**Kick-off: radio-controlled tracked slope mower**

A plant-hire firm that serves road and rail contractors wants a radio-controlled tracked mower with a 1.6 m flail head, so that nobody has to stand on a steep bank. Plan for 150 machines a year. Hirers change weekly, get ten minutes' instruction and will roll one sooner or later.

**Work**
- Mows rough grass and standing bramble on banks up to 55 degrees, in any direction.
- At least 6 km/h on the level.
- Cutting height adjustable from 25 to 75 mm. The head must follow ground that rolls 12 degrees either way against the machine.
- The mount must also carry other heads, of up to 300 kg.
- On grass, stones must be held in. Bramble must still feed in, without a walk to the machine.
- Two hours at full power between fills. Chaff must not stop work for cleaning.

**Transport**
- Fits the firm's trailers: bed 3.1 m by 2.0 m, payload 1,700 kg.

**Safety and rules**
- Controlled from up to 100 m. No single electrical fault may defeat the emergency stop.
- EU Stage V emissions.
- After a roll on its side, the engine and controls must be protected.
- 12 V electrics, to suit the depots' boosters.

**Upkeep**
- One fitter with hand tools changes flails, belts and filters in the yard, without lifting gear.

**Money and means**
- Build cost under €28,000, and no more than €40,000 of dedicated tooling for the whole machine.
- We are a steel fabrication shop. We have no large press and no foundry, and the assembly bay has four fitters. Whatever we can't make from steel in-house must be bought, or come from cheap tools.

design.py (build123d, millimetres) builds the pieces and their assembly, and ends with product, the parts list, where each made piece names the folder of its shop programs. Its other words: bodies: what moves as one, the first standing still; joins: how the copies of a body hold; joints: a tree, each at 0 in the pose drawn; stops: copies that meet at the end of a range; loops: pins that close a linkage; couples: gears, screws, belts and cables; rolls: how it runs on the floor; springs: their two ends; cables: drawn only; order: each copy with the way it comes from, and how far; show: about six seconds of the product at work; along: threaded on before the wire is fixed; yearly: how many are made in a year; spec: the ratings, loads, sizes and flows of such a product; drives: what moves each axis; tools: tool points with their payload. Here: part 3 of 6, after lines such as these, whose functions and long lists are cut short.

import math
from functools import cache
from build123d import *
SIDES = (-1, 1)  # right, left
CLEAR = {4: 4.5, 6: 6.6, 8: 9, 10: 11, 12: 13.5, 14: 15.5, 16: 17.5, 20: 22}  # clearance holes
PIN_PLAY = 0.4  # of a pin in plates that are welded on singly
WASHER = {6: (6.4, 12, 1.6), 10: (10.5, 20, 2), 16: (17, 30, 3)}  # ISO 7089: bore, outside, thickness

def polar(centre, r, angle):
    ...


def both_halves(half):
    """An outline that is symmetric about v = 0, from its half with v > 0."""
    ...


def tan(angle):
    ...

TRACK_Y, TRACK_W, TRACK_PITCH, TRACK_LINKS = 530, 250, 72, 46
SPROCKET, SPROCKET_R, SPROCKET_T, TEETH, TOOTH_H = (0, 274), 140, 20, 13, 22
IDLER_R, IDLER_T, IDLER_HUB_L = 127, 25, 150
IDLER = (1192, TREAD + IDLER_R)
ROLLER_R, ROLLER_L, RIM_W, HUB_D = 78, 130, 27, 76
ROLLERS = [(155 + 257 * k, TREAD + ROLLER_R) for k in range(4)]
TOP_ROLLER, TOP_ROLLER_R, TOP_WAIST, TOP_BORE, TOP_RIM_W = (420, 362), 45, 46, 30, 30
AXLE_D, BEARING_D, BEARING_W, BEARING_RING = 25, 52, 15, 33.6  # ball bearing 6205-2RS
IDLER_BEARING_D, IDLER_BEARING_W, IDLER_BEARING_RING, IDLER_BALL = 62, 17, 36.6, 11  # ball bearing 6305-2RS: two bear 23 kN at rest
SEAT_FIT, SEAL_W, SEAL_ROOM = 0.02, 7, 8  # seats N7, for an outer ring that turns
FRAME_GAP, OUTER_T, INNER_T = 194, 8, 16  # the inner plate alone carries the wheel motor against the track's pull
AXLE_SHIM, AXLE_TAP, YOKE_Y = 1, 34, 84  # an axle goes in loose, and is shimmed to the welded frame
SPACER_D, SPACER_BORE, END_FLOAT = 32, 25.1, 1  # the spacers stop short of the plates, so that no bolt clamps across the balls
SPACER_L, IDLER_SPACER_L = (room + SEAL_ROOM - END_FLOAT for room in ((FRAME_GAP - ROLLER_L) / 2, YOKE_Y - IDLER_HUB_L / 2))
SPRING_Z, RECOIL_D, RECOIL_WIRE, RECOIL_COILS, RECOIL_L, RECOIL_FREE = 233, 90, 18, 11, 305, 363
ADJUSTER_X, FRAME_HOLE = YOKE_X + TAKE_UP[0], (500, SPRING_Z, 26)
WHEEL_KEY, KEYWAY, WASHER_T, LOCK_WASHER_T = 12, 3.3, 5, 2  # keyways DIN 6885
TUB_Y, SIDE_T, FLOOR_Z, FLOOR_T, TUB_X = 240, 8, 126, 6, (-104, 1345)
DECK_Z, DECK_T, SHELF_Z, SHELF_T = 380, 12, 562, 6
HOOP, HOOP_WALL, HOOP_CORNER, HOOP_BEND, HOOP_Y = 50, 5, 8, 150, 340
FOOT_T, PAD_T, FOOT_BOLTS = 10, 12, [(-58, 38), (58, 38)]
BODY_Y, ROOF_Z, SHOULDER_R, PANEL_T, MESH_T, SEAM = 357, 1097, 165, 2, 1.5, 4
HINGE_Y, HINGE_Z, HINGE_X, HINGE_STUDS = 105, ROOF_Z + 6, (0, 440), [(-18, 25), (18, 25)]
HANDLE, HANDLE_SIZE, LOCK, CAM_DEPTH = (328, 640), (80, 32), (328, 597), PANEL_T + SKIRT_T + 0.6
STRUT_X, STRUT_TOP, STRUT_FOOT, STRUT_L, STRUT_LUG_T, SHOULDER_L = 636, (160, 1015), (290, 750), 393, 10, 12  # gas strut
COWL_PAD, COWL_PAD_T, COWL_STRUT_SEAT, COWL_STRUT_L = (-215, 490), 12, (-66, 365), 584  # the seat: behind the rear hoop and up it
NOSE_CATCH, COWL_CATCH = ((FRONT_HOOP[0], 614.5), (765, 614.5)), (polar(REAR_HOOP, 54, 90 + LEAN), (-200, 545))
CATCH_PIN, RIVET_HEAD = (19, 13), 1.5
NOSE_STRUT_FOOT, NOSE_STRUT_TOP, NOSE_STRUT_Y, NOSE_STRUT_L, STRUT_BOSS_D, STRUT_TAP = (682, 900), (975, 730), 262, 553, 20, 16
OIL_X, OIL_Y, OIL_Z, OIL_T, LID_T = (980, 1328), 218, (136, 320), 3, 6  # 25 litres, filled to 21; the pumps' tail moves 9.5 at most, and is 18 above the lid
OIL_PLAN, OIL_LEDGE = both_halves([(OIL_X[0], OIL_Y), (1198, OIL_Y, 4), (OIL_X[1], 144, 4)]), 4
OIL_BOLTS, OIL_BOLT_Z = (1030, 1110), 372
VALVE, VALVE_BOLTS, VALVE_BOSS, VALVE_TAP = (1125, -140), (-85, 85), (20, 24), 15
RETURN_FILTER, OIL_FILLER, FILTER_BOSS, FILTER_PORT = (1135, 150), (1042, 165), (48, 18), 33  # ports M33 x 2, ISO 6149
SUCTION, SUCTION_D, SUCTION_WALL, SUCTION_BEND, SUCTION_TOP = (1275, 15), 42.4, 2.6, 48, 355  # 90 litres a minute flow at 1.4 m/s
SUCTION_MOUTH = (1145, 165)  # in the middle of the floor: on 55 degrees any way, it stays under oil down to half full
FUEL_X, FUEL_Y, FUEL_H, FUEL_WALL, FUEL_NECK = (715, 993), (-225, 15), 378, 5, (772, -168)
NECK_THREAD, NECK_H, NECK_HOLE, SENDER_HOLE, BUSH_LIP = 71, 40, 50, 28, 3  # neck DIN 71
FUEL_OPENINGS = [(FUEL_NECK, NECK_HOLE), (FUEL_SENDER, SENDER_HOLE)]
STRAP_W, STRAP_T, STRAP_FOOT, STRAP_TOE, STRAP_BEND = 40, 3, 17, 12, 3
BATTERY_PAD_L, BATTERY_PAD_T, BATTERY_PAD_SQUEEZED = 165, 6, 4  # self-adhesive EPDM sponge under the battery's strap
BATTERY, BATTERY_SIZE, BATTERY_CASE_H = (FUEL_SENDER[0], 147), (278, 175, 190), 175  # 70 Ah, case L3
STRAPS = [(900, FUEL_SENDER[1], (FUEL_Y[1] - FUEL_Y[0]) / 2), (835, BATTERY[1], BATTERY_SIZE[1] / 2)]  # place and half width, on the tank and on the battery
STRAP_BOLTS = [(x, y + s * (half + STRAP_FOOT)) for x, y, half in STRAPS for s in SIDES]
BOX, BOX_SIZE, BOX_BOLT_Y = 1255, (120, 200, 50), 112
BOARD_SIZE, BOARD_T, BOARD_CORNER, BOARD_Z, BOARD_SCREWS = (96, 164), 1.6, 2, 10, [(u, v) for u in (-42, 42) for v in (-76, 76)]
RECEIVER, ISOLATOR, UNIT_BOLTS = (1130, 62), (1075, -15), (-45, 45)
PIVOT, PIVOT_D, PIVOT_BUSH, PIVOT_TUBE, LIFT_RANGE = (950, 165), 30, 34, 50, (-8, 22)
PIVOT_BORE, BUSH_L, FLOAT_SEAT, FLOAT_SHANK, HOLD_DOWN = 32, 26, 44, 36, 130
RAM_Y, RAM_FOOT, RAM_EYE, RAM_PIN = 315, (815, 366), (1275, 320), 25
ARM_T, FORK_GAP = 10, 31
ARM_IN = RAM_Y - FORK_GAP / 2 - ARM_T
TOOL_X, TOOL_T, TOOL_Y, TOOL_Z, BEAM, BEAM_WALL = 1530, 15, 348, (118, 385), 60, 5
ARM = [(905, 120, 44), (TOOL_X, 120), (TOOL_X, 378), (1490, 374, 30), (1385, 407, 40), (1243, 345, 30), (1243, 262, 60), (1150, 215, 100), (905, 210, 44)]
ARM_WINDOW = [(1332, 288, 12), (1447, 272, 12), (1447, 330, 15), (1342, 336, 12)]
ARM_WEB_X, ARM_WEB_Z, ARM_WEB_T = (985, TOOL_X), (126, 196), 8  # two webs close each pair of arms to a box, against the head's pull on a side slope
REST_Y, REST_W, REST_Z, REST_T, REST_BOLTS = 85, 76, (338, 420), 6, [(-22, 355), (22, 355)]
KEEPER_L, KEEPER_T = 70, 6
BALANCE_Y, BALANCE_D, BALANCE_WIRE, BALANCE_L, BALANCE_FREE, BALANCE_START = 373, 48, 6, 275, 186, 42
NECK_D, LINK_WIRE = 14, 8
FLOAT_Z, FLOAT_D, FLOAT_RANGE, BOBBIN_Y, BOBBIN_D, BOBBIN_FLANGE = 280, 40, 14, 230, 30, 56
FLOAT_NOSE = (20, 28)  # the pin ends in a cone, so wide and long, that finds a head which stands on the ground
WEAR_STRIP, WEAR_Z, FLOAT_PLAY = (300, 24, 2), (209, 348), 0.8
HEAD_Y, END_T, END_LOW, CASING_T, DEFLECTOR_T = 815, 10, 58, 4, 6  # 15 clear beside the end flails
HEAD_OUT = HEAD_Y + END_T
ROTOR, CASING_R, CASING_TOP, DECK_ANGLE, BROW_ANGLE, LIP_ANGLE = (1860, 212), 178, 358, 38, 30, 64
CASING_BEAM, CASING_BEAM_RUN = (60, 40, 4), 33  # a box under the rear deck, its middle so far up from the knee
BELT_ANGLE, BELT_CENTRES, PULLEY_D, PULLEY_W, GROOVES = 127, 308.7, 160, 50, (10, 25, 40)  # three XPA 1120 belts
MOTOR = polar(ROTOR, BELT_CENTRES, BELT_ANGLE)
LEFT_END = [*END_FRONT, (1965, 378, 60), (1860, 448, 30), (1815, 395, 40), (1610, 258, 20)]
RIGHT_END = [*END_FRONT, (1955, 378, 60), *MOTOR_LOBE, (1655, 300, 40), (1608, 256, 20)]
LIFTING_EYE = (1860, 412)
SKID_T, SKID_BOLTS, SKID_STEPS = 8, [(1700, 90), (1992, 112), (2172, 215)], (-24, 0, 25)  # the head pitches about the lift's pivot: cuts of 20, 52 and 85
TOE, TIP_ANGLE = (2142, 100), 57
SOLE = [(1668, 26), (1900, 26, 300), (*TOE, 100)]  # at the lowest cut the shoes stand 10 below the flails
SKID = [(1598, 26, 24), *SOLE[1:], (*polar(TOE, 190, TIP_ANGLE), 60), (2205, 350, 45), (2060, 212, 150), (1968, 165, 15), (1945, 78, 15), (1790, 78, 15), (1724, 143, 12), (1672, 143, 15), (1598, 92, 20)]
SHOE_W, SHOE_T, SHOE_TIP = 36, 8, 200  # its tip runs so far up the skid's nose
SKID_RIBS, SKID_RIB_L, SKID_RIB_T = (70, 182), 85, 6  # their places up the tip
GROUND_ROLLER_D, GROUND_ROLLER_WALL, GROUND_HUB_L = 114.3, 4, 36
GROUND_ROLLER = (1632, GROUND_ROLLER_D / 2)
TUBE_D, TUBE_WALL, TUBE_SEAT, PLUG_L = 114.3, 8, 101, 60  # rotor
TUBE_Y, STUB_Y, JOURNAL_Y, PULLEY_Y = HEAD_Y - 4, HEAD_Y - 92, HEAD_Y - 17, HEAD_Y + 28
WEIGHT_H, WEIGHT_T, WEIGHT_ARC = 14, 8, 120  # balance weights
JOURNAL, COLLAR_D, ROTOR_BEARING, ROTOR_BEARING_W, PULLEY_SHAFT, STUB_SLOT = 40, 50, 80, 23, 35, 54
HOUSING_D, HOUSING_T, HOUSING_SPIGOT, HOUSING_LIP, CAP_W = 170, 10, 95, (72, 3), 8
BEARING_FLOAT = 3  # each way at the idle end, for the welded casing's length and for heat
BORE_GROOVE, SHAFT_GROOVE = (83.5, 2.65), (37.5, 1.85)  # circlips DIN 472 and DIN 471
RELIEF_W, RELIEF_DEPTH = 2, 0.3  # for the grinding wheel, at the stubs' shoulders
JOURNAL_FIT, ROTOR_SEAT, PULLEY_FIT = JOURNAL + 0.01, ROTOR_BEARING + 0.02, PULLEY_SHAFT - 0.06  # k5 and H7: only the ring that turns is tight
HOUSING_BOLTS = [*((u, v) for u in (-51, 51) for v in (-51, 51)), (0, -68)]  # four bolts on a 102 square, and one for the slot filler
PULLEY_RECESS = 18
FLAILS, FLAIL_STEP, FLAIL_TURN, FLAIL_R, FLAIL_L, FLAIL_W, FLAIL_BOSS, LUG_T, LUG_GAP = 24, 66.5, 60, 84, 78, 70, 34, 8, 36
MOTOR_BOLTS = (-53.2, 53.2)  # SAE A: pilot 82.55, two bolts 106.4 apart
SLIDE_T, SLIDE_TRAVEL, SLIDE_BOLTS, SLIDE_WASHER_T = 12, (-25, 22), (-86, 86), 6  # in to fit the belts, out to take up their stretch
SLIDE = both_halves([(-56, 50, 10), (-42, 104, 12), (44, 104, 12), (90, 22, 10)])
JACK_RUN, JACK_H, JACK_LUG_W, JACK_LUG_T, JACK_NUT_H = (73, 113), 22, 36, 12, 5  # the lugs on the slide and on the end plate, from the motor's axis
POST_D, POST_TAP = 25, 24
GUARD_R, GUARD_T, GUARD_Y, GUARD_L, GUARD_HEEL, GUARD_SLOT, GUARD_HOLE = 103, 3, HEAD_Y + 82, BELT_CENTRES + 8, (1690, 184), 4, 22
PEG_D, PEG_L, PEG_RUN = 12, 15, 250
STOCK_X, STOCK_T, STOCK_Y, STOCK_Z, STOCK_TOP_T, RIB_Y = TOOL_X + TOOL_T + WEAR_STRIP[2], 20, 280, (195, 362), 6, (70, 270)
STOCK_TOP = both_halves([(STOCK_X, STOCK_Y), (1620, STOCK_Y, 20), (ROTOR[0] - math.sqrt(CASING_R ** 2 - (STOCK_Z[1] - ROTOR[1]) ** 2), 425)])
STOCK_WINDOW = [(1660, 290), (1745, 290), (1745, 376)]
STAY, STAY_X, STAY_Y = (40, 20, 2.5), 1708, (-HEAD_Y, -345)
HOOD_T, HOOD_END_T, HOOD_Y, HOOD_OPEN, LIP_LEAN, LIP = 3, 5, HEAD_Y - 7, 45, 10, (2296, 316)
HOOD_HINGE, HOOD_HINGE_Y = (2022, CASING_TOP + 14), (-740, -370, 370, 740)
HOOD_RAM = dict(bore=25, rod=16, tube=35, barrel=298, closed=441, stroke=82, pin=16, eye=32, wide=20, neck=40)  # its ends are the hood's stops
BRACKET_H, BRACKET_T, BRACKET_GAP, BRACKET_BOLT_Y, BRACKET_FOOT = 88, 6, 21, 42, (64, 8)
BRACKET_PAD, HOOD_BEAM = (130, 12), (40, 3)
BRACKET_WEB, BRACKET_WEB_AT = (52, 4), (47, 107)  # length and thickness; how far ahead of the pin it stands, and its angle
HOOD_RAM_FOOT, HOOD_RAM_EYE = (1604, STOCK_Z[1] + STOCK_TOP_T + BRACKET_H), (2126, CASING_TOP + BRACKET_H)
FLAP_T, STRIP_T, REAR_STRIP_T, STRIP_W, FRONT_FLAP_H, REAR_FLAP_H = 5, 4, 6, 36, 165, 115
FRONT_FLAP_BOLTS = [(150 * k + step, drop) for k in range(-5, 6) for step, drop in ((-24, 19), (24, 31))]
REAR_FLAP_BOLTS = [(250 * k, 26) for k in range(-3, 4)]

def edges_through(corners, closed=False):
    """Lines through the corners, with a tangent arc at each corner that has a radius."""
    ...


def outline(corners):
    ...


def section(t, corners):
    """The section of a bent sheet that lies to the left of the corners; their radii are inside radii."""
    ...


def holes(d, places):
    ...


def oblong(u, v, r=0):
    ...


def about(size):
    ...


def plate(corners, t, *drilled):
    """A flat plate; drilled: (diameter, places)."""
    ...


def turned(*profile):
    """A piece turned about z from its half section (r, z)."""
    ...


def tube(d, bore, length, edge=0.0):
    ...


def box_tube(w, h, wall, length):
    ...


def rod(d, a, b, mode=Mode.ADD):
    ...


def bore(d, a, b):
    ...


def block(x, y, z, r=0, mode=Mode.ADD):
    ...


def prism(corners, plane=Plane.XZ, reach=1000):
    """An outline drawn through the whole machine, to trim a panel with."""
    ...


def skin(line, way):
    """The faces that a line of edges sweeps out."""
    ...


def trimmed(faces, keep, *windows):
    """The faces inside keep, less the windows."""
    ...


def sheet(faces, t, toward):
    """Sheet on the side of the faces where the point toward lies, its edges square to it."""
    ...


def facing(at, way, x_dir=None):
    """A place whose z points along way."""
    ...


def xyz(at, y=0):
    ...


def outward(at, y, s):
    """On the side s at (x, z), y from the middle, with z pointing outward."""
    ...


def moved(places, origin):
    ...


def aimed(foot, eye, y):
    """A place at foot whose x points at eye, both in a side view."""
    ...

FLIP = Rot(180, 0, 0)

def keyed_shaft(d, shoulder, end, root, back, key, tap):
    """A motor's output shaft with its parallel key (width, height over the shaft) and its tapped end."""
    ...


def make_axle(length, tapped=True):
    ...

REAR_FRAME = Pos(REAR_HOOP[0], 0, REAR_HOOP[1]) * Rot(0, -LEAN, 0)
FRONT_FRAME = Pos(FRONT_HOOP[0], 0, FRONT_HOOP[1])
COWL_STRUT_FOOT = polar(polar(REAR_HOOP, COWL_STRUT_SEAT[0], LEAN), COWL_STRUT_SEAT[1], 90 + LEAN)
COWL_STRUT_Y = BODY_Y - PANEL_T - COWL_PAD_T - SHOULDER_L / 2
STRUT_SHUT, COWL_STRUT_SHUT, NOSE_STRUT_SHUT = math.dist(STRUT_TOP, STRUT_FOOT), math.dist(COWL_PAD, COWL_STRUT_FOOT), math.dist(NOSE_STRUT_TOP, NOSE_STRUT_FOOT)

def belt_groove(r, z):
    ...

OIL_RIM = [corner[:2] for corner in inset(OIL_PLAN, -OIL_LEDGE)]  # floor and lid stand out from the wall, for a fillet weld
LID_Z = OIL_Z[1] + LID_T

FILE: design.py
def make_oil_tank_lid():
    """Its two flanges hang the tank between the chassis sides, packed out with a washer at each bolt."""
    y, top = TUB_Y - WASHER[10][2], OIL_BOLT_Z + 22
    with BuildPart() as lid:
        with BuildSketch(Plane.YZ.offset(OIL_X[0] - OIL_LEDGE)):
            add(section(LID_T, [(-y, top), (-y, OIL_Z[1], 8), (y, OIL_Z[1], 8), (y, top)]))
        extrude(amount=OIL_X[1] - OIL_X[0] + 2 * OIL_LEDGE)
        add(prism(both_halves([(900, 300), (1140, 300), (1140, OIL_Y + OIL_LEDGE, 1), OIL_RIM[4], OIL_RIM[3]]), Plane.XY), mode=Mode.INTERSECT)
        for x in OIL_BOLTS:
            bore(CLEAR[10], (x, -TUB_Y, OIL_BOLT_Z), (x, TUB_Y, OIL_BOLT_Z))
        for at, d in (*(((VALVE[0] + u, VALVE[1]), VALVE_BOSS[0]) for u in VALVE_BOLTS), (RETURN_FILTER, FILTER_BOSS[0]), (OIL_FILLER, FILTER_BOSS[0]), (SUCTION, SUCTION_D)):
            bore(d + 0.4, (*at, OIL_Z[1]), (*at, LID_Z))
    return lid.part


def make_valve_boss():
    """Welded into the lid and blind, so that no oil passes its bolt."""
    d, length = VALVE_BOSS
    with BuildPart() as boss:
        add(tube(d, 0, length))
        bore(8, (0, 0, length), (0, 0, length - VALVE_TAP))
    return boss.part


def make_filter_boss():
    return tube(FILTER_BOSS[0], FILTER_PORT, FILTER_BOSS[1])


def make_valve_block():
    with BuildPart() as valves:
        block(about(140), about(100), (0, 80), 3)
        block(about(200), about(40), (0, 10))
        for v, count in ((-25, 4), (25, 3)):
            with Locations((0, v, 105)):
                with GridLocations(35, 0, count, 1):
                    Cylinder(16, 52)
        for u in VALVE_BOLTS:
            bore(CLEAR[8], (u, 0, 0), (u, 0, 10))
    return valves.part


def make_return_filter():
    r = FILTER_PORT / 2
    return turned((10, -120), (12.5, -120), (12.5, -18), (r, -18), (r, 0), (30, 0), (30, 14), (46, 22), (46, 130, 10), (22, 130), (22, 160, 5), (0, 160), (0, 20), (10, 20))


def make_oil_filler():
    """Filler cap with its breather and dipstick."""
    r = FILTER_PORT / 2
    return turned((0, -120), (2, -120), (2, -18), (r, -18), (r, 0), (22, 0), (22, 12), (16, 14), (16, 45), (26, 45), (26, 80, 6), (0, 80))


def make_suction_pipe():
    """It goes down through the lid, which is z = 0, and back along the tank's floor."""
    back, low, high = SUCTION_MOUTH[0] - SUCTION[0], SUCTION_MOUTH[1] - LID_Z, SUCTION_TOP - LID_Z
    with BuildPart() as pipe:
        with BuildSketch(Plane.XY.offset(high)):
            Circle(SUCTION_D / 2)
            Circle(SUCTION_D / 2 - SUCTION_WALL, mode=Mode.SUBTRACT)
        sweep(path=Plane.XZ * Wire(edges_through([(0, high), (0, low, SUCTION_BEND), (back, low)])))
    return pipe.part


def make_coupling():
    """A flat-face quick coupling, both halves, with its hose tail; z = 0 is the plate that it is screwed into."""
    return turned((0, -30), (11, -30), (11, -12), (12, -12), (12, 0), (19, 0), (19, 18), (15, 22), (15, 50), (21, 54), (21, 95), (18, 95), (18, 103), (21, 103), (21, 140), (16, 146), (16, 165), (19, 165),
                  (19, 190), (13, 194), (13, 215), (18, 220), (18, 285), (0, 285))


def fuel_body(wall=0.0):
    with BuildPart() as tank:
        block((FUEL_X[0] + wall, FUEL_X[1] - wall), (FUEL_Y[0] + wall, FUEL_Y[1] - wall), (wall, FUEL_H - wall), 25 - wall)
    return tank.part


def make_fuel_tank():
    """It holds 21 litres."""
    with BuildPart() as tank:
        add(fuel_body())
        add(fuel_body(FUEL_WALL), mode=Mode.SUBTRACT)
        for at, d in FUEL_OPENINGS:
            bore(d, (*at, FUEL_H), (*at, FUEL_H - FUEL_WALL))
    return tank.part


def make_filler_neck():
    """Spin-welded into the tank's top, which is z = 0."""
    r, hole = NECK_THREAD / 2, NECK_HOLE / 2
    return turned((hole - 3, -FUEL_WALL), (hole, -FUEL_WALL), (hole, 0), (r + 6, 0), (r + 6, 5), (r, 5), (r, NECK_H), (r - 6, NECK_H), (r - 6, 12), (hole - 3, 5))


def make_fuel_cap():
    """Its gasket bears on the neck at z = 0."""
    r = NECK_THREAD / 2
    return turned((0, 0), (r, 0), (r, -28), (r + 5, -28), (r + 5, 10, 5), (0, 10))


def make_sender_bush():
    """The sender's stem spreads it, and squeezes its wall of 4.8 to 4; z = 0 is the tank's top."""
    r = SENDER_HOLE / 2
    return turned((9.6, BUSH_LIP), (r + 5, BUSH_LIP), (r + 5, 0), (r + 0.4, 0), (r + 0.4, -FUEL_WALL), (r + 1.5, -FUEL_WALL), (r - 1, -FUEL_WALL - 5), (9.6, -FUEL_WALL - 5))


def make_fuel_sender():
    tip = FUEL_WALL + 3 - FUEL_H - BUSH_LIP
    return turned((0, tip), (7, tip), (7, -20), (11, -13), (10, -13), (10, 0), (24, 0), (24, 8), (10, 8), (10, 26), (0, 26))


def make_strap(y, height, corner):
    bolt = y + STRAP_FOOT
    with BuildPart() as strap:
        with BuildSketch(Plane.YZ):
            add(section(STRAP_T, [(-bolt - STRAP_TOE, 0), (-y, 0, STRAP_BEND), (-y, height, corner), (y, height, corner), (y, 0, STRAP_BEND), (bolt + STRAP_TOE, 0)]))
        extrude(amount=STRAP_W / 2, both=True)
        for s in SIDES:
            bore(CLEAR[6], (0, s * bolt, 0), (0, s * bolt, STRAP_T))
    return strap.part


def make_stop_bar():
    """Keeps the fuel tank or the battery from sliding along the shelf."""
    return plate([(-80, 0), (80, 0), (80, 35, 6), (-80, 35, 6)], SHELF_T)


def make_tank_strap():
    return make_strap(STRAPS[0][2], FUEL_H, 25)


def make_battery_strap():
    return make_strap(STRAPS[1][2], BATTERY_CASE_H + BATTERY_PAD_SQUEEZED, STRAP_BEND)


def make_battery_pad():
    """The strap, bolted hard to the shelf, squeezes it on the battery's lid."""
    return plate(oblong(about(STRAP_W), about(BATTERY_PAD_L), 2), BATTERY_PAD_T)


TERMINALS = [(u, -60) for u in (112, -112)]  # plus, minus


def make_battery():
    length, w, h = BATTERY_SIZE
    with BuildPart() as battery:
        block(about(length), about(w), (0, BATTERY_CASE_H), 4)
        for at in TERMINALS:
            rod(18, (*at, BATTERY_CASE_H - 1), (*at, h))
    return battery.part


GLANDS = {(32, -1): (5, (-3, 3)), (-32, -1): (9, (0,)), (-32, 1): (8, (0,)), (32, 1): (4, (-5, 0, 5))}  # place and end: the size and places of the leads that its seal closes on
LID_SCREWS = [(u, v) for u in (-53, 53) for v in (-93, 93)]


def make_control_box():
    """Sealed die-cast box with two glands in each end, and posts for the board."""
    w, length, h = BOX_SIZE
    with BuildPart() as case:
        add(plate(oblong(about(w), about(length), 7), h))
        block(about(30), about(2 * BOX_BOLT_Y + 18), (0, 4))
        block(about(w - 6), about(length - 6), (3, h), mode=Mode.SUBTRACT)
        for places, top in ((BOARD_SCREWS, BOARD_Z), (LID_SCREWS, h)):
            for at in places:
                rod(9, (*at, 2), (*at, top))
                bore(4, (*at, top), (*at, top - (8 if top < h else 14)))
        for s in SIDES:
            bore(CLEAR[6], (0, s * BOX_BOLT_Y, 0), (0, s * BOX_BOLT_Y, 4))
        for (u, s), (d, leads) in GLANDS.items():
            rod(24, (u, s * (length / 2 - 1), 30), (u, s * (length / 2 + 18), 30))
            for shift in leads:
                bore(d, (u + shift, s * (length / 2 - 4), 30), (u + shift, s * (length / 2 + 18), 30))
    return case.part


def make_control_lid():
    return plate(oblong(about(BOX_SIZE[0]), about(BOX_SIZE[1]), 7), 4, (CLEAR[4], LID_SCREWS))


def make_controller_board():
    return plate(oblong(about(BOARD_SIZE[0]), about(BOARD_SIZE[1]), BOARD_CORNER), BOARD_T, (4.3, BOARD_SCREWS))


def make_sealed_unit(height, knob):
    with BuildPart() as unit:
        block(about(70), about(40), (0, height), 4)
        block(about(108), about(20), (0, 4))
        rod(knob, (0, 0, height - 1), (0, 0, height + 16))
        for u in UNIT_BOLTS:
            bore(CLEAR[6], (u, 0, 0), (u, 0, 4))
    return unit.part


# ---------------------------------------------------------------- Lift

ARM_OUT = ARM_IN + 2 * ARM_T + FORK_GAP


def make_lift_arm():
    with BuildPart() as arm:
        with BuildSketch():
            add(outline(ARM))
            add(outline(ARM_WINDOW), mode=Mode.SUBTRACT)
            holes(PIVOT_D + PIN_PLAY, [PIVOT])
            holes(RAM_PIN + PIN_PLAY, [RAM_EYE])
            holes(10, [polar(PIVOT, KEEPER_L, 0), polar(RAM_EYE, KEEPER_L, 270)])
        extrude(amount=ARM_T)
    return arm.part


def make_arm_web():
    return plate(oblong(ARM_WEB_X, about(FORK_GAP)), ARM_WEB_T)


def make_hose_rest():
    """Stands above the tool plate, and keeps the hoses out of the gap behind the head."""
    half, (low, top) = REST_W / 2, REST_Z
    return plate([(v, z, r) for z, v, r in both_halves([(low, half, 6), (top, half, 6), (top, half - 14, 4), (top - 18, half - 22, 8)])], REST_T, (CLEAR[10], REST_BOLTS))


def make_lift_beam():
    return box_tube(BEAM, BEAM, BEAM_WALL, 2 * ARM_IN)


def make_tool_plate():
    with BuildPart() as tool:
        with BuildSketch():
            add(outline(oblong(about(2 * TOOL_Y), TOOL_Z, 6)))
            holes(FLOAT_SHANK + PIN_PLAY, [(0, FLOAT_Z)])
            holes(10, [(s * REST_Y + v, z) for s in SIDES for v, z in REST_BOLTS])
            for angle in (0, 180):
                SlotArc(CenterArc((0, FLOAT_Z), BOBBIN_Y, angle - FLOAT_RANGE, 2 * FLOAT_RANGE), BOBBIN_D + FLOAT_PLAY, mode=Mode.SUBTRACT)
        extrude(amount=TOOL_T)
    return tool.part


FLOAT_PIN_END, BOBBIN_NECK = STOCK_X + STOCK_T - TOOL_X + 4 + FLOAT_NOSE[1], STOCK_X - TOOL_X + FLOAT_PLAY


def make_float_pin():
    """Its shoulder stands on the tool plate, and its shank is welded behind it."""
    r, shank = FLOAT_D / 2, FLOAT_SHANK / 2
    return turned((0, -6), (shank - 1, -6), (shank, -5), (shank, TOOL_T), (r, TOOL_T), (r, FLOAT_PIN_END - FLOAT_NOSE[1]), (FLOAT_NOSE[0] / 2, FLOAT_PIN_END), (0, FLOAT_PIN_END))


def make_bobbin():
    """Runs in a curved slot of the tool plate and holds the head against it; z = 0 is the headstock."""
    hole, r, flange, neck = CLEAR[16] / 2, BOBBIN_D / 2, BOBBIN_FLANGE / 2, BOBBIN_NECK
    return turned((hole, 0), (r - 0.5, 0), (r, 0.5), (r, neck), (flange, neck), (flange, neck + 7), (flange - 1, neck + 8), (hole, neck + 8))


def make_pivot_shaft():
    return tube(PIVOT_D, 0, 2 * ARM_OUT + 14)


def make_keeper():
    return plate([(-26, -27, 20), (KEEPER_L + 17, -16, 12), (KEEPER_L + 17, 16, 12), (-26, 27, 20)], KEEPER_T, (PIVOT_D + 0.3, [(0, 0)]), (CLEAR[10], [(KEEPER_L, 0)]))


PIN_CROSS = BALANCE_Y - ARM_OUT + 8


def make_ram_pin():
    """z = 0 is the outer face of the fork; the neck outside it takes the balance spring."""
    r, collar, neck, end = RAM_PIN / 2, PIVOT_D / 2, BALANCE_Y - ARM_OUT, ARM_IN - ARM_OUT - 4
    with BuildPart() as pin:
        add(turned((0, end), (r - 1, end), (r, end + 1), (r, 0), (collar, 0), (collar, neck - 5), (NECK_D / 2, neck - 5), (NECK_D / 2, neck + 15), (NECK_D / 2 - 1, neck + 16), (0, neck + 16)))
        bore(6, (0, -r, PIN_CROSS), (0, r, PIN_CROSS))
    return pin.part


def make_roll_pin():
    return Pos(0, 0, -18) * tube(6, 3.6, 36)


RAM_L = math.dist(RAM_FOOT, RAM_EYE)


def make_balance_spring():
    return tube(BALANCE_D, BALANCE_D - 2 * BALANCE_WIRE, BALANCE_L)


def link_loop(pitch):
    """A chain link along x, which bears at x = 0 and x = pitch."""
    r = (NECK_D + 1 + LINK_WIRE) / 2
    path = Wire(edges_through(oblong((-LINK_WIRE / 2, pitch + LINK_WIRE / 2), about(2 * r + 0.2), r), closed=True))
    return Solid.sweep(Face(Wire.make_circle(LINK_WIRE / 2, Plane(path @ 0, z_dir=path % 0))), path)


IN_HOOK = BALANCE_WIRE / 2 + 0.3  # where a link bears, from the middle of the hook's wire


def make_spring_eye():
    """A long link from the ram's rear pin to the spring's hook."""
    return Pos(-NECK_D / 2, 0, 0) * Rot(90, 0, 0) * link_loop(NECK_D / 2 + BALANCE_START + IN_HOOK)


def make_spring_chain():
    """Five links from the spring's hook to the ram's front pin, which is the origin."""
    hook = BALANCE_START + BALANCE_L - IN_HOOK - RAM_L
    pitch = (NECK_D / 2 - hook) / 5
    with BuildPart() as chain:
        for k in range(5):
            add(Pos(hook + k * pitch, 0, 0) * Rot(90 * (1 - k % 2), 0, 0) * link_loop(pitch - 0.5 * (k < 4)))
    return chain.part


# ---------------------------------------------------------------- Flail head


def casing_line():
    """The casing's outer face, from the front edge over the rotor to the rear lip."""
    rear, brow = polar(ROTOR, CASING_R, 90 + DECK_ANGLE), polar(ROTOR, CASING_R, 90 - BROW_ANGLE)
    crown = polar(ROTOR, CASING_R / math.cos(math.radians((DECK_ANGLE + BROW_ANGLE) / 2)), 90 + (DECK_ANGLE - BROW_ANGLE) / 2)
    knee = polar(rear, 165, 180 + DECK_ANGLE)
    return [(HOOD_HINGE[0] - 3, CASING_TOP), (brow[0] + (brow[1] - CASING_TOP) / tan(BROW_ANGLE), CASING_TOP, 8), (*crown, CASING_R - CASING_T), (*knee, 8), polar(knee, 52, 180 + LIP_ANGLE)]


CASING = casing_line()


def hanging(top, angle):
    """A lip's frame: x across the head, y down the lip at that angle from +x, z out of it."""
    down = Vector(math.cos(math.radians(angle)), 0, math.sin(math.radians(angle)))
    across = Vector(0, 1 if top[0] < ROTOR[0] else -1, 0)
    return facing((top[0], 0, top[1]), across.cross(down), across)


REAR_LIP, FRONT_LIP = hanging(CASING[3], 180 + LIP_ANGLE), hanging(LIP, 270 - LIP_LEAN)


def make_casing():
    with BuildPart() as casing:
        with BuildSketch(Plane.XZ):
            add(section(CASING_T, CASING))
        extrude(amount=HEAD_Y, both=True)
        with BuildSketch(Plane(REAR_LIP)):
            with Locations(*REAR_FLAP_BOLTS):
                Circle(CLEAR[6] / 2)
        extrude(amount=-CASING_T, mode=Mode.SUBTRACT)
    return casing.part


def make_casing_beam():
    """Welded along the casing and to both end plates; it carries the roller's twist to the headstock."""
    return box_tube(*CASING_BEAM, 2 * HEAD_Y)

def end_plate(corners):
    """The rotor's stub goes up the slot to its bearing."""
    with BuildPart() as end:
        with BuildSketch():
            add(outline(corners))
            holes(HOUSING_SPIGOT + 0.4, [ROTOR])
            with Locations((ROTOR[0], ROTOR[1] / 2)):
                Rectangle(STUB_SLOT, ROTOR[1], mode=Mode.SUBTRACT)
            holes(10, [*moved(HOUSING_BOLTS[:4], ROTOR), *SKID_BOLTS])
        extrude(amount=END_T)
    return end.part


def make_slot_filler():
    """Shuts an end plate's slot, flush on both faces, once the rotor is in; the rotor's axis is the origin."""
    with BuildPart() as filler:
        with BuildSketch():
            add(outline(oblong(about(STUB_SLOT - 0.6), (END_LOW - ROTOR[1], 0))))
            holes(HOUSING_SPIGOT + 0.4, [(0, 0)])
            holes(10, HOUSING_BOLTS[4:])
        extrude(amount=END_T)
    return filler.part


def make_left_end_plate():
    with BuildPart() as end:
        add(end_plate(LEFT_END))
        bore(22, (*LIFTING_EYE, 0), (*LIFTING_EYE, END_T))
    return end.part


POST = polar(ROTOR, BELT_CENTRES / 2, BELT_ANGLE)


def make_right_end_plate():
    """The motor's shaft and the heads of its two bolts run in slots."""
    with BuildPart() as end:
        add(end_plate(RIGHT_END))
        with BuildSketch():
            with Locations(Pos(*MOTOR) * Rot(0, 0, BELT_ANGLE)):
                for v, d in ((0, 50), *((v, 24) for v in MOTOR_BOLTS)):
                    with Locations((sum(SLIDE_TRAVEL) / 2, v)):
                        SlotCenterToCenter(SLIDE_TRAVEL[1] - SLIDE_TRAVEL[0], d)
                with Locations(*((0, v) for v in SLIDE_BOLTS)):
                    Circle(6)
            with Locations((2105, 355)):
                Circle(6)
        extrude(amount=END_T, mode=Mode.SUBTRACT)
    return end.part


def make_motor_slide():
    """Carries the motor inside the end plate; x is the belts' direction. Its two clamp bolts are reached beside the motor, with the guard on."""
    with BuildPart() as slide:
        with BuildSketch():
            add(outline(SLIDE))
            holes(82.8, [(0, 0)])
            holes(CLEAR[12], [(0, v) for v in MOTOR_BOLTS])
            with Locations(*((-sum(SLIDE_TRAVEL) / 2, v) for v in SLIDE_BOLTS)):
                SlotCenterToCenter(SLIDE_TRAVEL[1] - SLIDE_TRAVEL[0], CLEAR[12], mode=Mode.SUBTRACT)
        extrude(amount=SLIDE_T)
    return slide.part


def jack_lug(height, d):
    half = JACK_LUG_W / 2
    return plate([(0, -half), (height + half, -half, 10), (height + half, half, 10), (0, half)], JACK_LUG_T, (d, [(height, 0)]))


def make_slide_lug():
    return jack_lug(JACK_H, 10)


def make_jack_lug():
    """The jack bolt's head bears on it, and draws the slide out."""
    return jack_lug(JACK_H + SLIDE_T, CLEAR[10])


def make_slide_washer():
    return tube(30, 13, SLIDE_WASHER_T)


def make_deflector():
    """Turns branches away from the belt guard."""
    line = edges_through([(1872, 392), (1955, 392, 26), (2068, 282)])
    taper = prism([(1850, -HEAD_OUT), (1850, -HEAD_OUT - 48), (1975, -HEAD_OUT - 48), (2070, -HEAD_OUT - 10), (2070, -HEAD_OUT)], Plane.XY)
    with BuildPart() as deflector:
        add(sheet(trimmed(skin([Plane.XZ.offset(HEAD_OUT) * Pos(0, -16) * edge for edge in line], (0, -60, 0)), taper), DEFLECTOR_T, (ROTOR[0], -HEAD_OUT, 0)))
    return deflector.part


def make_headstock_plate():
    """The two small holes hold it down while its bush seat is bored."""
    return plate(oblong(about(2 * STOCK_Y), STOCK_Z), STOCK_T, (FLOAT_SEAT, [(0, FLOAT_Z)]), (16, [(s * BOBBIN_Y, FLOAT_Z) for s in SIDES]), (CLEAR[6], [(s * HOLD_DOWN, FLOAT_Z) for s in SIDES]))


def make_wear_strip():
    """Greased; it bears on the tool plate, and with the bobbins carries the head's overhang."""
    length, height, t = WEAR_STRIP
    return plate(oblong(about(length), about(height), 6), t)


def make_headstock_rib():
    on_deck = [polar(CASING[3], run, DECK_ANGLE) for run in (25, 160)]
    return plate([(STOCK_X + STOCK_T, on_deck[0][1]), *on_deck, (on_deck[1][0], STOCK_Z[1]), (STOCK_X + STOCK_T, STOCK_Z[1])], ARM_T)


def make_headstock_top():
    with BuildPart() as top:
        with BuildSketch():
            add(outline(STOCK_TOP))
            for s in SIDES:
                add(outline(oblong((1645, 1725), sorted((s * 95, s * 255)), 8)), mode=Mode.SUBTRACT)
                add(outline([(x, s * y, 6) for x, y in STOCK_WINDOW]), mode=Mode.SUBTRACT)
            holes(CLEAR[10], [(HOOD_RAM_FOOT[0] + 25, s * BRACKET_BOLT_Y) for s in SIDES])
        extrude(amount=STOCK_TOP_T)
    return top.part


def make_stay():
    return box_tube(*STAY, STAY_Y[1] - STAY_Y[0])


def make_bracket_foot():
    length, t = BRACKET_FOOT
    return plate(oblong(about(length), about(2 * BRACKET_BOLT_Y + 32), 8), t, (CLEAR[10], [(0, s * BRACKET_BOLT_Y) for s in SIDES]))


def make_bracket_pad():
    """Welded under the sheet that a bracket stands on; it takes the bolts."""
    width, t = BRACKET_PAD
    return plate(oblong(about(BRACKET_FOOT[0]), about(width), 5), t, (10, [(0, s * BRACKET_BOLT_Y) for s in SIDES]))


def make_hood_beam():
    """Carries the ram's turning moment along the hood."""
    side, wall = HOOD_BEAM
    return box_tube(side, side, wall, 2 * HOOD_Y)


def make_bracket_cheek():
    """Its pin is the origin; its foot lies toward +x."""
    low = BRACKET_FOOT[1] - BRACKET_H
    return plate([(-3, low), (53, low), (22, 22, 18), (-22, 22, 18), (-22, -20, 10)], BRACKET_T, (HOOD_RAM["pin"] + PIN_PLAY, [(0, 0)]))


def make_bracket_web():
    """Closes the front of the ram's bracket."""
    return plate(oblong((0, BRACKET_WEB[0]), about(BRACKET_GAP)), BRACKET_WEB[1])


def make_hood_cheek():
    low = BRACKET_FOOT[1] - BRACKET_H
    return plate([(-28, low), (28, low), (22, 24, 18), (-22, 24, 18)], BRACKET_T, (HOOD_RAM["pin"] + PIN_PLAY, [(0, 0)]))


HOOD = [polar(LIP, 48, 270 - LIP_LEAN), (*LIP, 4), (2236, CASING_TOP - 10, 4), (2186, CASING_TOP - 10, 4), (2162, CASING_TOP, 4), (HOOD_HINGE[0] + 3, CASING_TOP)]


def make_hood():
    with BuildPart() as hood:
        with BuildSketch(Plane.XZ):
            add(section(HOOD_T, HOOD))
        extrude(amount=HOOD_Y, both=True)
        with BuildSketch(Plane(FRONT_LIP)):
            with Locations(*FRONT_FLAP_BOLTS):
                Circle(CLEAR[8] / 2)
        extrude(amount=-HOOD_T, mode=Mode.SUBTRACT)
        for s in SIDES:
            bore(CLEAR[10], (HOOD_RAM_EYE[0], s * BRACKET_BOLT_Y, CASING_TOP), (HOOD_RAM_EYE[0], s * BRACKET_BOLT_Y, CASING_TOP - HOOD_T))
    return hood.part


def make_hood_end():
    return plate([(2050, 340, 5), (2238, 232, 15), (2288, 272, 8), (LIP[0] + 2, LIP[1] + 10, 10), (2232, CASING_TOP + 10, 20), (2050, CASING_TOP + 10, 5)], HOOD_END_T)


def make_flap(height, d, bolts):
    return plate(oblong(about(2 * HOOD_Y), (7, 7 + height)), FLAP_T, (CLEAR[d], bolts))


def make_front_flap():
    return make_flap(FRONT_FLAP_H, 8, FRONT_FLAP_BOLTS)


def make_rear_flap():
    return make_flap(REAR_FLAP_H, 6, REAR_FLAP_BOLTS)


def make_front_strip():
    return plate(oblong(about(2 * HOOD_Y), (7, 7 + STRIP_W), 2), STRIP_T, (CLEAR[8], FRONT_FLAP_BOLTS))


def make_rear_strip():
    return plate(oblong(about(2 * HOOD_Y), (8, 8 + STRIP_W), 2), REAR_STRIP_T, (6, REAR_FLAP_BOLTS))


def make_skid():
    return plate(SKID, SKID_T, (CLEAR[10], [(x, z + step) for x, z in SKID_BOLTS for step in SKID_STEPS]), (CLEAR[16], [GROUND_ROLLER]))


SKID_RIB_AT = [facing(xyz(polar(TOE, run, TIP_ANGLE), s * (HEAD_OUT + SKID_T)), xyz(polar((0, 0), -s, TIP_ANGLE)), xyz(polar((0, 0), 1, TIP_ANGLE + 90))) * Pos(0, 0, -SKID_RIB_T / 2)
               for s in SIDES for run in SKID_RIBS]


def make_skid_shoe():
    """The wear strip under a skid, turned up in front."""
    heel, knee, toe = SOLE
    with BuildPart() as shoe:
        extrude(section(SHOE_T, [polar(TOE, SHOE_TIP, TIP_ANGLE), toe, knee, (heel[0] + 4, heel[1])]), amount=SHOE_W)
    return shoe.part


def make_skid_rib():
    """Braces the shoe's tip against the skid."""
    wide = SHOE_W - SKID_T
    return plate([(0, 0), (SKID_RIB_L, 0), (SKID_RIB_L, SKID_RIB_T), (SKID_RIB_T, wide), (0, wide)], SKID_RIB_T)


GROUND_Y = HEAD_OUT - END_FLOAT - SPACER_L + SEAL_ROOM


def make_roller_tube():
    return tube(GROUND_ROLLER_D, GROUND_ROLLER_D - 2 * GROUND_ROLLER_WALL, 2 * (GROUND_Y - 8))


def make_roller_hub():
    r, seat, floor = GROUND_ROLLER_D / 2 - GROUND_ROLLER_WALL - 0.15, (BEARING_D - SEAT_FIT) / 2, -SEAL_ROOM - BEARING_W
    return turned((seat + 0.8, 0), (seat, -0.8), (seat, floor), (seat - 4, floor), (seat - 4, -GROUND_HUB_L), (r - 1, -GROUND_HUB_L), (r, 1 - GROUND_HUB_L), (r, -1), (r - 1, 0))


def make_roller_shaft():
    return make_axle(2 * HEAD_OUT - AXLE_SHIM)


def on_tube_seat(d):
    """A point of the 118 degree cone on which a stub's plug seats in the tube."""
    return d / 2, STUB_Y + (d - TUBE_D + 2 * TUBE_WALL) / 2 * tan(31)


def make_rotor_tube():
    """Each end is bored true to the outside, down to a shoulder for the stub's plug."""
    half = [(TUBE_D / 2, TUBE_Y), (TUBE_SEAT / 2 + 1, TUBE_Y), (TUBE_SEAT / 2, TUBE_Y - 1), on_tube_seat(TUBE_SEAT), on_tube_seat(TUBE_D - 2 * TUBE_WALL)]
    return turned(*half, *((u, -z) for u, z in reversed(half)))


def make_balance_weight():
    """Two ride at each end of the tube, and each pair takes out up to 12 kg mm."""
    r = TUBE_D / 2
    with BuildPart() as weight:
        with BuildSketch(Plane.XZ):
            add(outline(oblong((r, r + WEIGHT_H), (0, WEIGHT_T))))
        revolve(axis=Axis.Z, revolution_arc=WEIGHT_ARC)
    return weight.part


def relief(d, z):
    """The undercut of a ground seat at its shoulder."""
    return [(d / 2 - RELIEF_DEPTH, z), (d / 2 - RELIEF_DEPTH, z + RELIEF_W), (d / 2, z + RELIEF_W)]


def stub_root():
    """A stub from its plug, which is welded into the tube, to its journal; z is the distance from the head's middle."""
    plug, collar = TUBE_SEAT - 0.1, COLLAR_D / 2
    return [(0, STUB_Y), on_tube_seat(TUBE_D - 2 * TUBE_WALL), on_tube_seat(plug), (plug / 2, STUB_Y + PLUG_L), (collar, STUB_Y + PLUG_L), (collar, JOURNAL_Y), *relief(JOURNAL_FIT, JOURNAL_Y)]


PULLEY_END = PULLEY_Y + PULLEY_W - PULLEY_RECESS - 1
BEARING_END = JOURNAL_Y + ROTOR_BEARING_W
IDLE_END, JOURNAL_END = BEARING_END + 6, PULLEY_Y - 1  # the pulley clamps the sleeve and the inner ring, not the stub's shoulder
KEY, KEYSEAT, STUB_TAP = (10, 8, 28), 5, 30  # parallel key DIN 6885 A
PULLEY_KEYWAY = KEY[0] + 0.09  # D10, the sliding fit of DIN 6885


def make_idle_stub():
    r, floor, groove = JOURNAL_FIT / 2, SHAFT_GROOVE[0] / 2, BEARING_END + SHAFT_GROOVE[1]
    return turned(*stub_root(), (r, BEARING_END), (floor, BEARING_END), (floor, groove), (r, groove), (r, IDLE_END - 0.5), (r - 0.5, IDLE_END), (0, IDLE_END))


def make_drive_stub():
    r = PULLEY_FIT / 2
    with BuildPart() as stub:
        add(turned(*stub_root(), (JOURNAL_FIT / 2, JOURNAL_END - 0.5), (JOURNAL / 2 - 0.5, JOURNAL_END), *relief(PULLEY_FIT, JOURNAL_END), (r, PULLEY_END - 1), (r - 1, PULLEY_END), (0, PULLEY_END)))
        with BuildSketch(Plane.YZ.offset(r - KEYSEAT)):
            with Locations((0, (PULLEY_Y + PULLEY_END) / 2)):
                SlotOverall(KEY[2], KEY[0], rotation=90)
        extrude(amount=6, mode=Mode.SUBTRACT)
        bore(12, (0, 0, PULLEY_END), (0, 0, PULLEY_END - STUB_TAP))
    return stub.part


def make_key():
    with BuildPart() as key:
        with BuildSketch():
            SlotOverall(KEY[2], KEY[0])
        extrude(amount=KEY[1])
    return key.part


def make_rotor_lug():
    """Its pin is the origin, and the rotor's axis lies at x = -FLAIL_R."""
    with BuildPart() as lug:
        with BuildSketch():
            add(outline([(-42, -27), (19, -17, 16), (19, 17, 16), (-42, 27)]))
            holes(TUBE_D, [(-FLAIL_R, 0)])
            holes(12 + PIN_PLAY, [(0, 0)])
        extrude(amount=LUG_T)
    return lug.part


def make_flail():
    """Hammer flail: it hangs along x from its boss, and cuts toward +y."""
    with BuildPart() as flail:
        with BuildSketch():
            add(outline([(5, -8), (FLAIL_L - 6, -7, 16), (FLAIL_L - 5, 26), (FLAIL_L - 6, 26), (FLAIL_L - 20, 6, 10), (5, 8)]))
        extrude(amount=FLAIL_W / 2, both=True)
        add(prism(both_halves([(0, FLAIL_BOSS / 2 - 3), (30, FLAIL_BOSS / 2 - 3, 20), (55, FLAIL_W / 2, 6), (FLAIL_L, FLAIL_W / 2)]), reach=50), mode=Mode.INTERSECT)
        Cylinder(FLAIL_BOSS / 2, FLAIL_BOSS)
        Cylinder(6.25, FLAIL_BOSS, mode=Mode.SUBTRACT)
    return flail.part


HOUSING_SEAT = (JOURNAL_Y - BEARING_FLOAT - HEAD_OUT, BEARING_END + BEARING_FLOAT - HEAD_OUT)  # from its lip to its circlip


def make_bearing_housing():
    """Its spigot runs inside the rotor's tube as a labyrinth, and the bearing goes in from outside; z = 0 is the end plate's outer face."""
    spigot, seat, lip, groove, (floor, clip) = HOUSING_SPIGOT / 2, ROTOR_SEAT / 2, HOUSING_LIP[0] / 2, BORE_GROOVE[0] / 2, HOUSING_SEAT
    inner = floor - HOUSING_LIP[1]
    with BuildPart() as housing:
        add(turned((lip, inner), (spigot - 1, inner), (spigot, inner + 1), (spigot, 0), (HOUSING_D / 2, 0), (HOUSING_D / 2, HOUSING_T - 1), (HOUSING_D / 2 - 1, HOUSING_T), (seat + 1, HOUSING_T),
                   (seat, HOUSING_T - 1), (seat, clip + BORE_GROOVE[1]), (groove, clip + BORE_GROOVE[1]), (groove, clip), (seat, clip), (seat, floor), (lip, floor)))
        for at in HOUSING_BOLTS:
            bore(CLEAR[10], (*at, 0), (*at, HOUSING_T))
    return housing.part


def make_shim():
    return tube(ROTOR_BEARING - 0.1, 63, BEARING_FLOAT)


def make_rotor_sleeve():
    """Between the drive end's inner ring and the pulley; the housing's lip seal runs on it."""
    return tube(COLLAR_D, JOURNAL + 0.08, PULLEY_Y - BEARING_END, 0.8)


def make_bearing_cap():
    r = ROTOR_BEARING / 2 + 0.1
    return turned((0, CAP_W), (r, CAP_W), (r, 0), (r - 2, 0), (r - 2, CAP_W - 2), (0, CAP_W - 2))


PULLEY_R = PULLEY_D / 2 + 2.8


def make_pulley():
    hole, floor = PULLEY_SHAFT / 2, PULLEY_W - PULLEY_RECESS
    with BuildPart() as pulley:
        add(turned((hole + 1, 0), (PULLEY_R, 0), *(corner for z in GROOVES for corner in belt_groove(PULLEY_R, z)), (PULLEY_R, PULLEY_W), (36, PULLEY_W), (35, PULLEY_W - 1), (35, floor), (hole, floor), (hole, 1)))
        block((0, hole + KEYWAY), about(PULLEY_KEYWAY), (0, floor), mode=Mode.SUBTRACT)
    return pulley.part


MOTOR_BLOCK = Rot(0, 0, 50 - BELT_ANGLE) * Pos(58, 0, -215)
MOTOR_BLOCK_SIZE, TAIL_L = (44, 104, 135), 85
MOTOR_PORTS = [MOTOR_BLOCK * Pos(0, v, -MOTOR_BLOCK_SIZE[2] / 2) * FLIP for v in (32, -32, 0)]


def make_head_motor():
    """Gear motor with an outrigger bearing and its relief and check valve block; z = 0 is the slide, x the belt's direction."""
    with BuildPart() as motor:
        add(Pos(0, 0, -14) * plate([(v, u, r) for u, v, r in both_halves([(-70, 10, 9), (-25, 52, 30), (25, 52, 30), (70, 10, 9)])], 14, (12, [(0, v) for v in MOTOR_BOLTS])))
        add(turned((0, 6), (41.2, 6), (41.2, -30), (47, -34), (47, -95), (56, -95), (56, -125), (44, -125), (44, -140), (0, -140)))
        block(about(104), about(92), (-275, -135), 16)
        with Locations(MOTOR_BLOCK):
            Box(*MOTOR_BLOCK_SIZE)
        for v, w in ((-30, 42), (30, -42)):  # the plugs over its two valves
            add(MOTOR_BLOCK * Pos(MOTOR_BLOCK_SIZE[0] / 2, v, w) * Rot(0, 90, 0) * tube(22, 9, 4))
        with Locations(*MOTOR_PORTS):
            Cylinder(11, 28, mode=Mode.SUBTRACT)
        bore(45.1, (0, 0, -200), (0, 0, 6))
    return motor.part


def make_hose_tail():
    return turned((0, -12), (11, -12), (11, 0), (14, 0), (14, 16), (10, 18), (10, 34), (14, 36), (14, TAIL_L), (0, TAIL_L))


MOTOR_Y = HEAD_Y - SLIDE_T


def make_head_shaft():
    return keyed_shaft(PULLEY_SHAFT, PULLEY_Y - MOTOR_Y, PULLEY_END - MOTOR_Y, 45, -200, (KEY[0], 3), 12)


def along_belt(run, aside):
    """A point so far from the rotor toward the motor, and so far ahead of that line."""
    return polar(polar(ROTOR, run, BELT_ANGLE), aside, BELT_ANGLE - 90)


GUARD_BEND = GUARD_R - GUARD_T - 3
GUARD_BAND = [along_belt(16, -GUARD_R), (*along_belt(-GUARD_R, -GUARD_R), GUARD_BEND), (*along_belt(-GUARD_R, GUARD_R), GUARD_BEND),
              (*along_belt(GUARD_L + GUARD_R, GUARD_R), GUARD_BEND), (*along_belt(GUARD_L + GUARD_R, -GUARD_R), GUARD_BEND), along_belt(158, -GUARD_R)]
GUARD_KINK = [GUARD_BAND[-1], (*GUARD_HEEL, 8), GUARD_BAND[0]]


def make_guard_band():
    with BuildPart() as band:
        extrude(section(GUARD_T, GUARD_BAND), amount=GUARD_Y - HEAD_OUT)
    return band.part


def make_guard_heel():
    with BuildPart() as heel:
        extrude(section(GUARD_T, GUARD_KINK), amount=GUARD_Y - HEAD_OUT)
    return heel.part


def make_guard_face():
    with BuildPart() as face:
        with BuildSketch():
            add(outline([(u, v, *(r + GUARD_T for r in radius)) for u, v, *radius in (*GUARD_BAND, GUARD_KINK[1])]))
            for centre in (MOTOR, ROTOR):
                for k in range(-4, 5):
                    reach = math.sqrt(76 ** 2 - (18 * k) ** 2)
                    spans = ((-reach, -24), (24, reach)) if centre == ROTOR and abs(k) < 2 else ((-reach, reach),)
                    with Locations(Pos(*centre) * Rot(0, 0, -7)):
                        for a, b in spans:
                            with Locations(((a + b) / 2, 18 * k)):
                                SlotOverall(b - a, GUARD_SLOT, mode=Mode.SUBTRACT)
            holes(GUARD_HOLE, [ROTOR])
            holes(CLEAR[10], [POST])
        extrude(amount=GUARD_T)
    return face.part


def make_guard_plug():
    r = GUARD_HOLE / 2
    with BuildPart() as plug:
        add(turned((0, 1.5), (r + 2.25, 1.2), (r + 2.25, 0), (r - 0.05, 0), (r - 0.05, -GUARD_T), (r + 0.4, -GUARD_T - 0.3), (r - 0.5, -9), (r - 1.3, -9), (r - 1.3, 0), (0, 0)))
        with Locations((0, 0, -5)):
            with PolarLocations(r, 6):
                Box(6, 2, 8.4, mode=Mode.SUBTRACT)
    return plug.part


def make_guard_peg():
    """Two of them keep the guard from turning on its one bolt."""
    return tube(PEG_D, 0, PEG_L)


def make_guard_post():
    with BuildPart() as post:
        add(tube(POST_D, 0, GUARD_Y - HEAD_OUT))
        bore(10, (0, 0, GUARD_Y - HEAD_OUT), (0, 0, GUARD_Y - HEAD_OUT - POST_TAP))
    return post.part


# ---------------------------------------------------------------- Where the copies stand: right side first, then left


def each_side(places):
    """places(s) lists the places on the side s."""
    return [place for s in SIDES for place in places(s)]


def on_track(at, s, out=0.0, way=1):
    """Across the track on the side s, so far outside its middle; z points outward (1) or inward (-1)."""
    return facing((at[0], s * (TRACK_Y + out), at[1]), (0, s * way, 0), (1, 0, 0))


def along_x(x, y, z):
    return facing((x, y, z), (1, 0, 0), (0, 1, 0))


HALF_GAP = FRAME_GAP / 2
DRUM_TURN = {-1: Rot(0, 0, 0), 1: Rot(0, 0, -2 * 50)}  # brings the drum's five holes in line on the left
DRUMS = [on_track(SPROCKET, s, SPROCKET_T / 2) * DRUM_TURN[s] for s in SIDES]
WHEEL_MOTORS = [on_track(SPROCKET, s, -HALF_GAP) for s in SIDES]
ROLLER_AT = each_side(lambda s: [on_track(at, s) for at in ROLLERS])
TOP_AT = [on_track(TOP_ROLLER, s) for s in SIDES]
IDLER_AT = [on_track(IDLER, s) for s in SIDES]
ADJUSTERS = [facing((ADJUSTER_X, s * TRACK_Y, SPRING_Z), (-1, 0, 0)) for s in SIDES]
GROUND_AT = outward(GROUND_ROLLER, 0, -1)
HUBS = [*((at, ROLLER_L) for at in (*ROLLER_AT, *TOP_AT)), (GROUND_AT, 2 * GROUND_Y)]
IDLER_HUBS = [(at, IDLER_HUB_L) for at in IDLER_AT]


def hub_ends(hubs, depth):
    """So deep in both ends of each hub, with z pointing out of it."""
    return [at * turn * Pos(0, 0, length / 2 - depth) for at, length in hubs for turn in (Pos(), FLIP)]


BEARINGS, IDLER_BEARINGS = hub_ends(HUBS, SEAL_ROOM + BEARING_W), hub_ends(IDLER_HUBS, SEAL_ROOM + IDLER_BEARING_W)
AXLES = [at * Pos(0, 0, -AXLE_SHIM / 2) for at, _ in HUBS]
AXLE_SHIMS = [at * Pos(0, 0, length / 2 - SEAL_ROOM + SPACER_L + END_FLOAT - AXLE_SHIM) for at, length in HUBS]
AXLE_WASHERS = [*(at * turn * Pos(0, 0, HALF_GAP + t) for at in (*ROLLER_AT, *TOP_AT) for turn, t in ((Pos(), OUTER_T), (FLIP, INNER_T))), *(outward(GROUND_ROLLER, HEAD_OUT + SKID_T, s) for s in SIDES)]
SKID_WASHERS = each_side(lambda s: [outward(at, HEAD_OUT + SKID_T, s) for at in SKID_BOLTS])
STRAP_WASHERS = [Pos(*at, SHELF_Z + STRAP_T) for at in STRAP_BOLTS]

FOOT_AT = [frame * Pos(0, s * HOOP_Y, -FOOT_T / 2) * turn[s] * Pos(0, 0, -FOOT_T / 2) for frame, turn in
           ((FRONT_FRAME, {-1: FLIP, 1: Pos()}), (REAR_FRAME, {-1: Rot(0, 0, 180), 1: Rot(0, 180, 0)})) for s in SIDES]
ROOF_HINGES = [Pos(x, s * HINGE_Y, HINGE_Z) * Rot(0, 0, 90 + 90 * s) for s in SIDES for x in HINGE_X]
STRUTS = [Location(Plane((STRUT_X, s * STRUT_TOP[0], STRUT_TOP[1]), x_dir=(0, s * (STRUT_FOOT[0] - STRUT_TOP[0]), STRUT_FOOT[1] - STRUT_TOP[1]), z_dir=(1, 0, 0))) for s in SIDES]
COWL_STRUTS = [facing((COWL_STRUT_FOOT[0], s * COWL_STRUT_Y, COWL_STRUT_FOOT[1]), (0, s, 0), (COWL_PAD[0] - COWL_STRUT_FOOT[0], 0, COWL_PAD[1] - COWL_STRUT_FOOT[1])) for s in SIDES]
NOSE_STRUT = aimed(NOSE_STRUT_FOOT, NOSE_STRUT_TOP, NOSE_STRUT_Y) * Rot(90, 0, 0)
STRUT_SCREWS = [at * place for struts, shut in ((STRUTS, STRUT_SHUT), (COWL_STRUTS, COWL_STRUT_SHUT))
                for place in (Pos(0, 0, -SHOULDER_L / 2), Pos(shut, 0, SHOULDER_L / 2) * FLIP) for at in struts]
STRUT_SCREWS += [NOSE_STRUT * Pos(x, 0, -SHOULDER_L / 2) for x in (0, NOSE_STRUT_SHUT)]
LOCKS = [facing((LOCK[0], s * BODY_Y, LOCK[1]), (0, s, 0), (0, 0, -1)) for s in SIDES]


def catch_at(ends, s, end, y):
    """At a catch's end on the hoop (0) or on the panel (1)."""
    (x, z), (u, v) = ends
    return facing((ends[end][0], s * y, ends[end][1]), (0, s, 0), (u - x, 0, v - z))


CATCHES = [catch_at(ends, s, 0, HOOP_Y + HOOP / 2 + RIVET_HEAD) for ends in (NOSE_CATCH, COWL_CATCH) for s in SIDES]
KEEPS = [catch_at(ends, s, 1, BODY_Y) for ends in (NOSE_CATCH, COWL_CATCH) for s in SIDES]
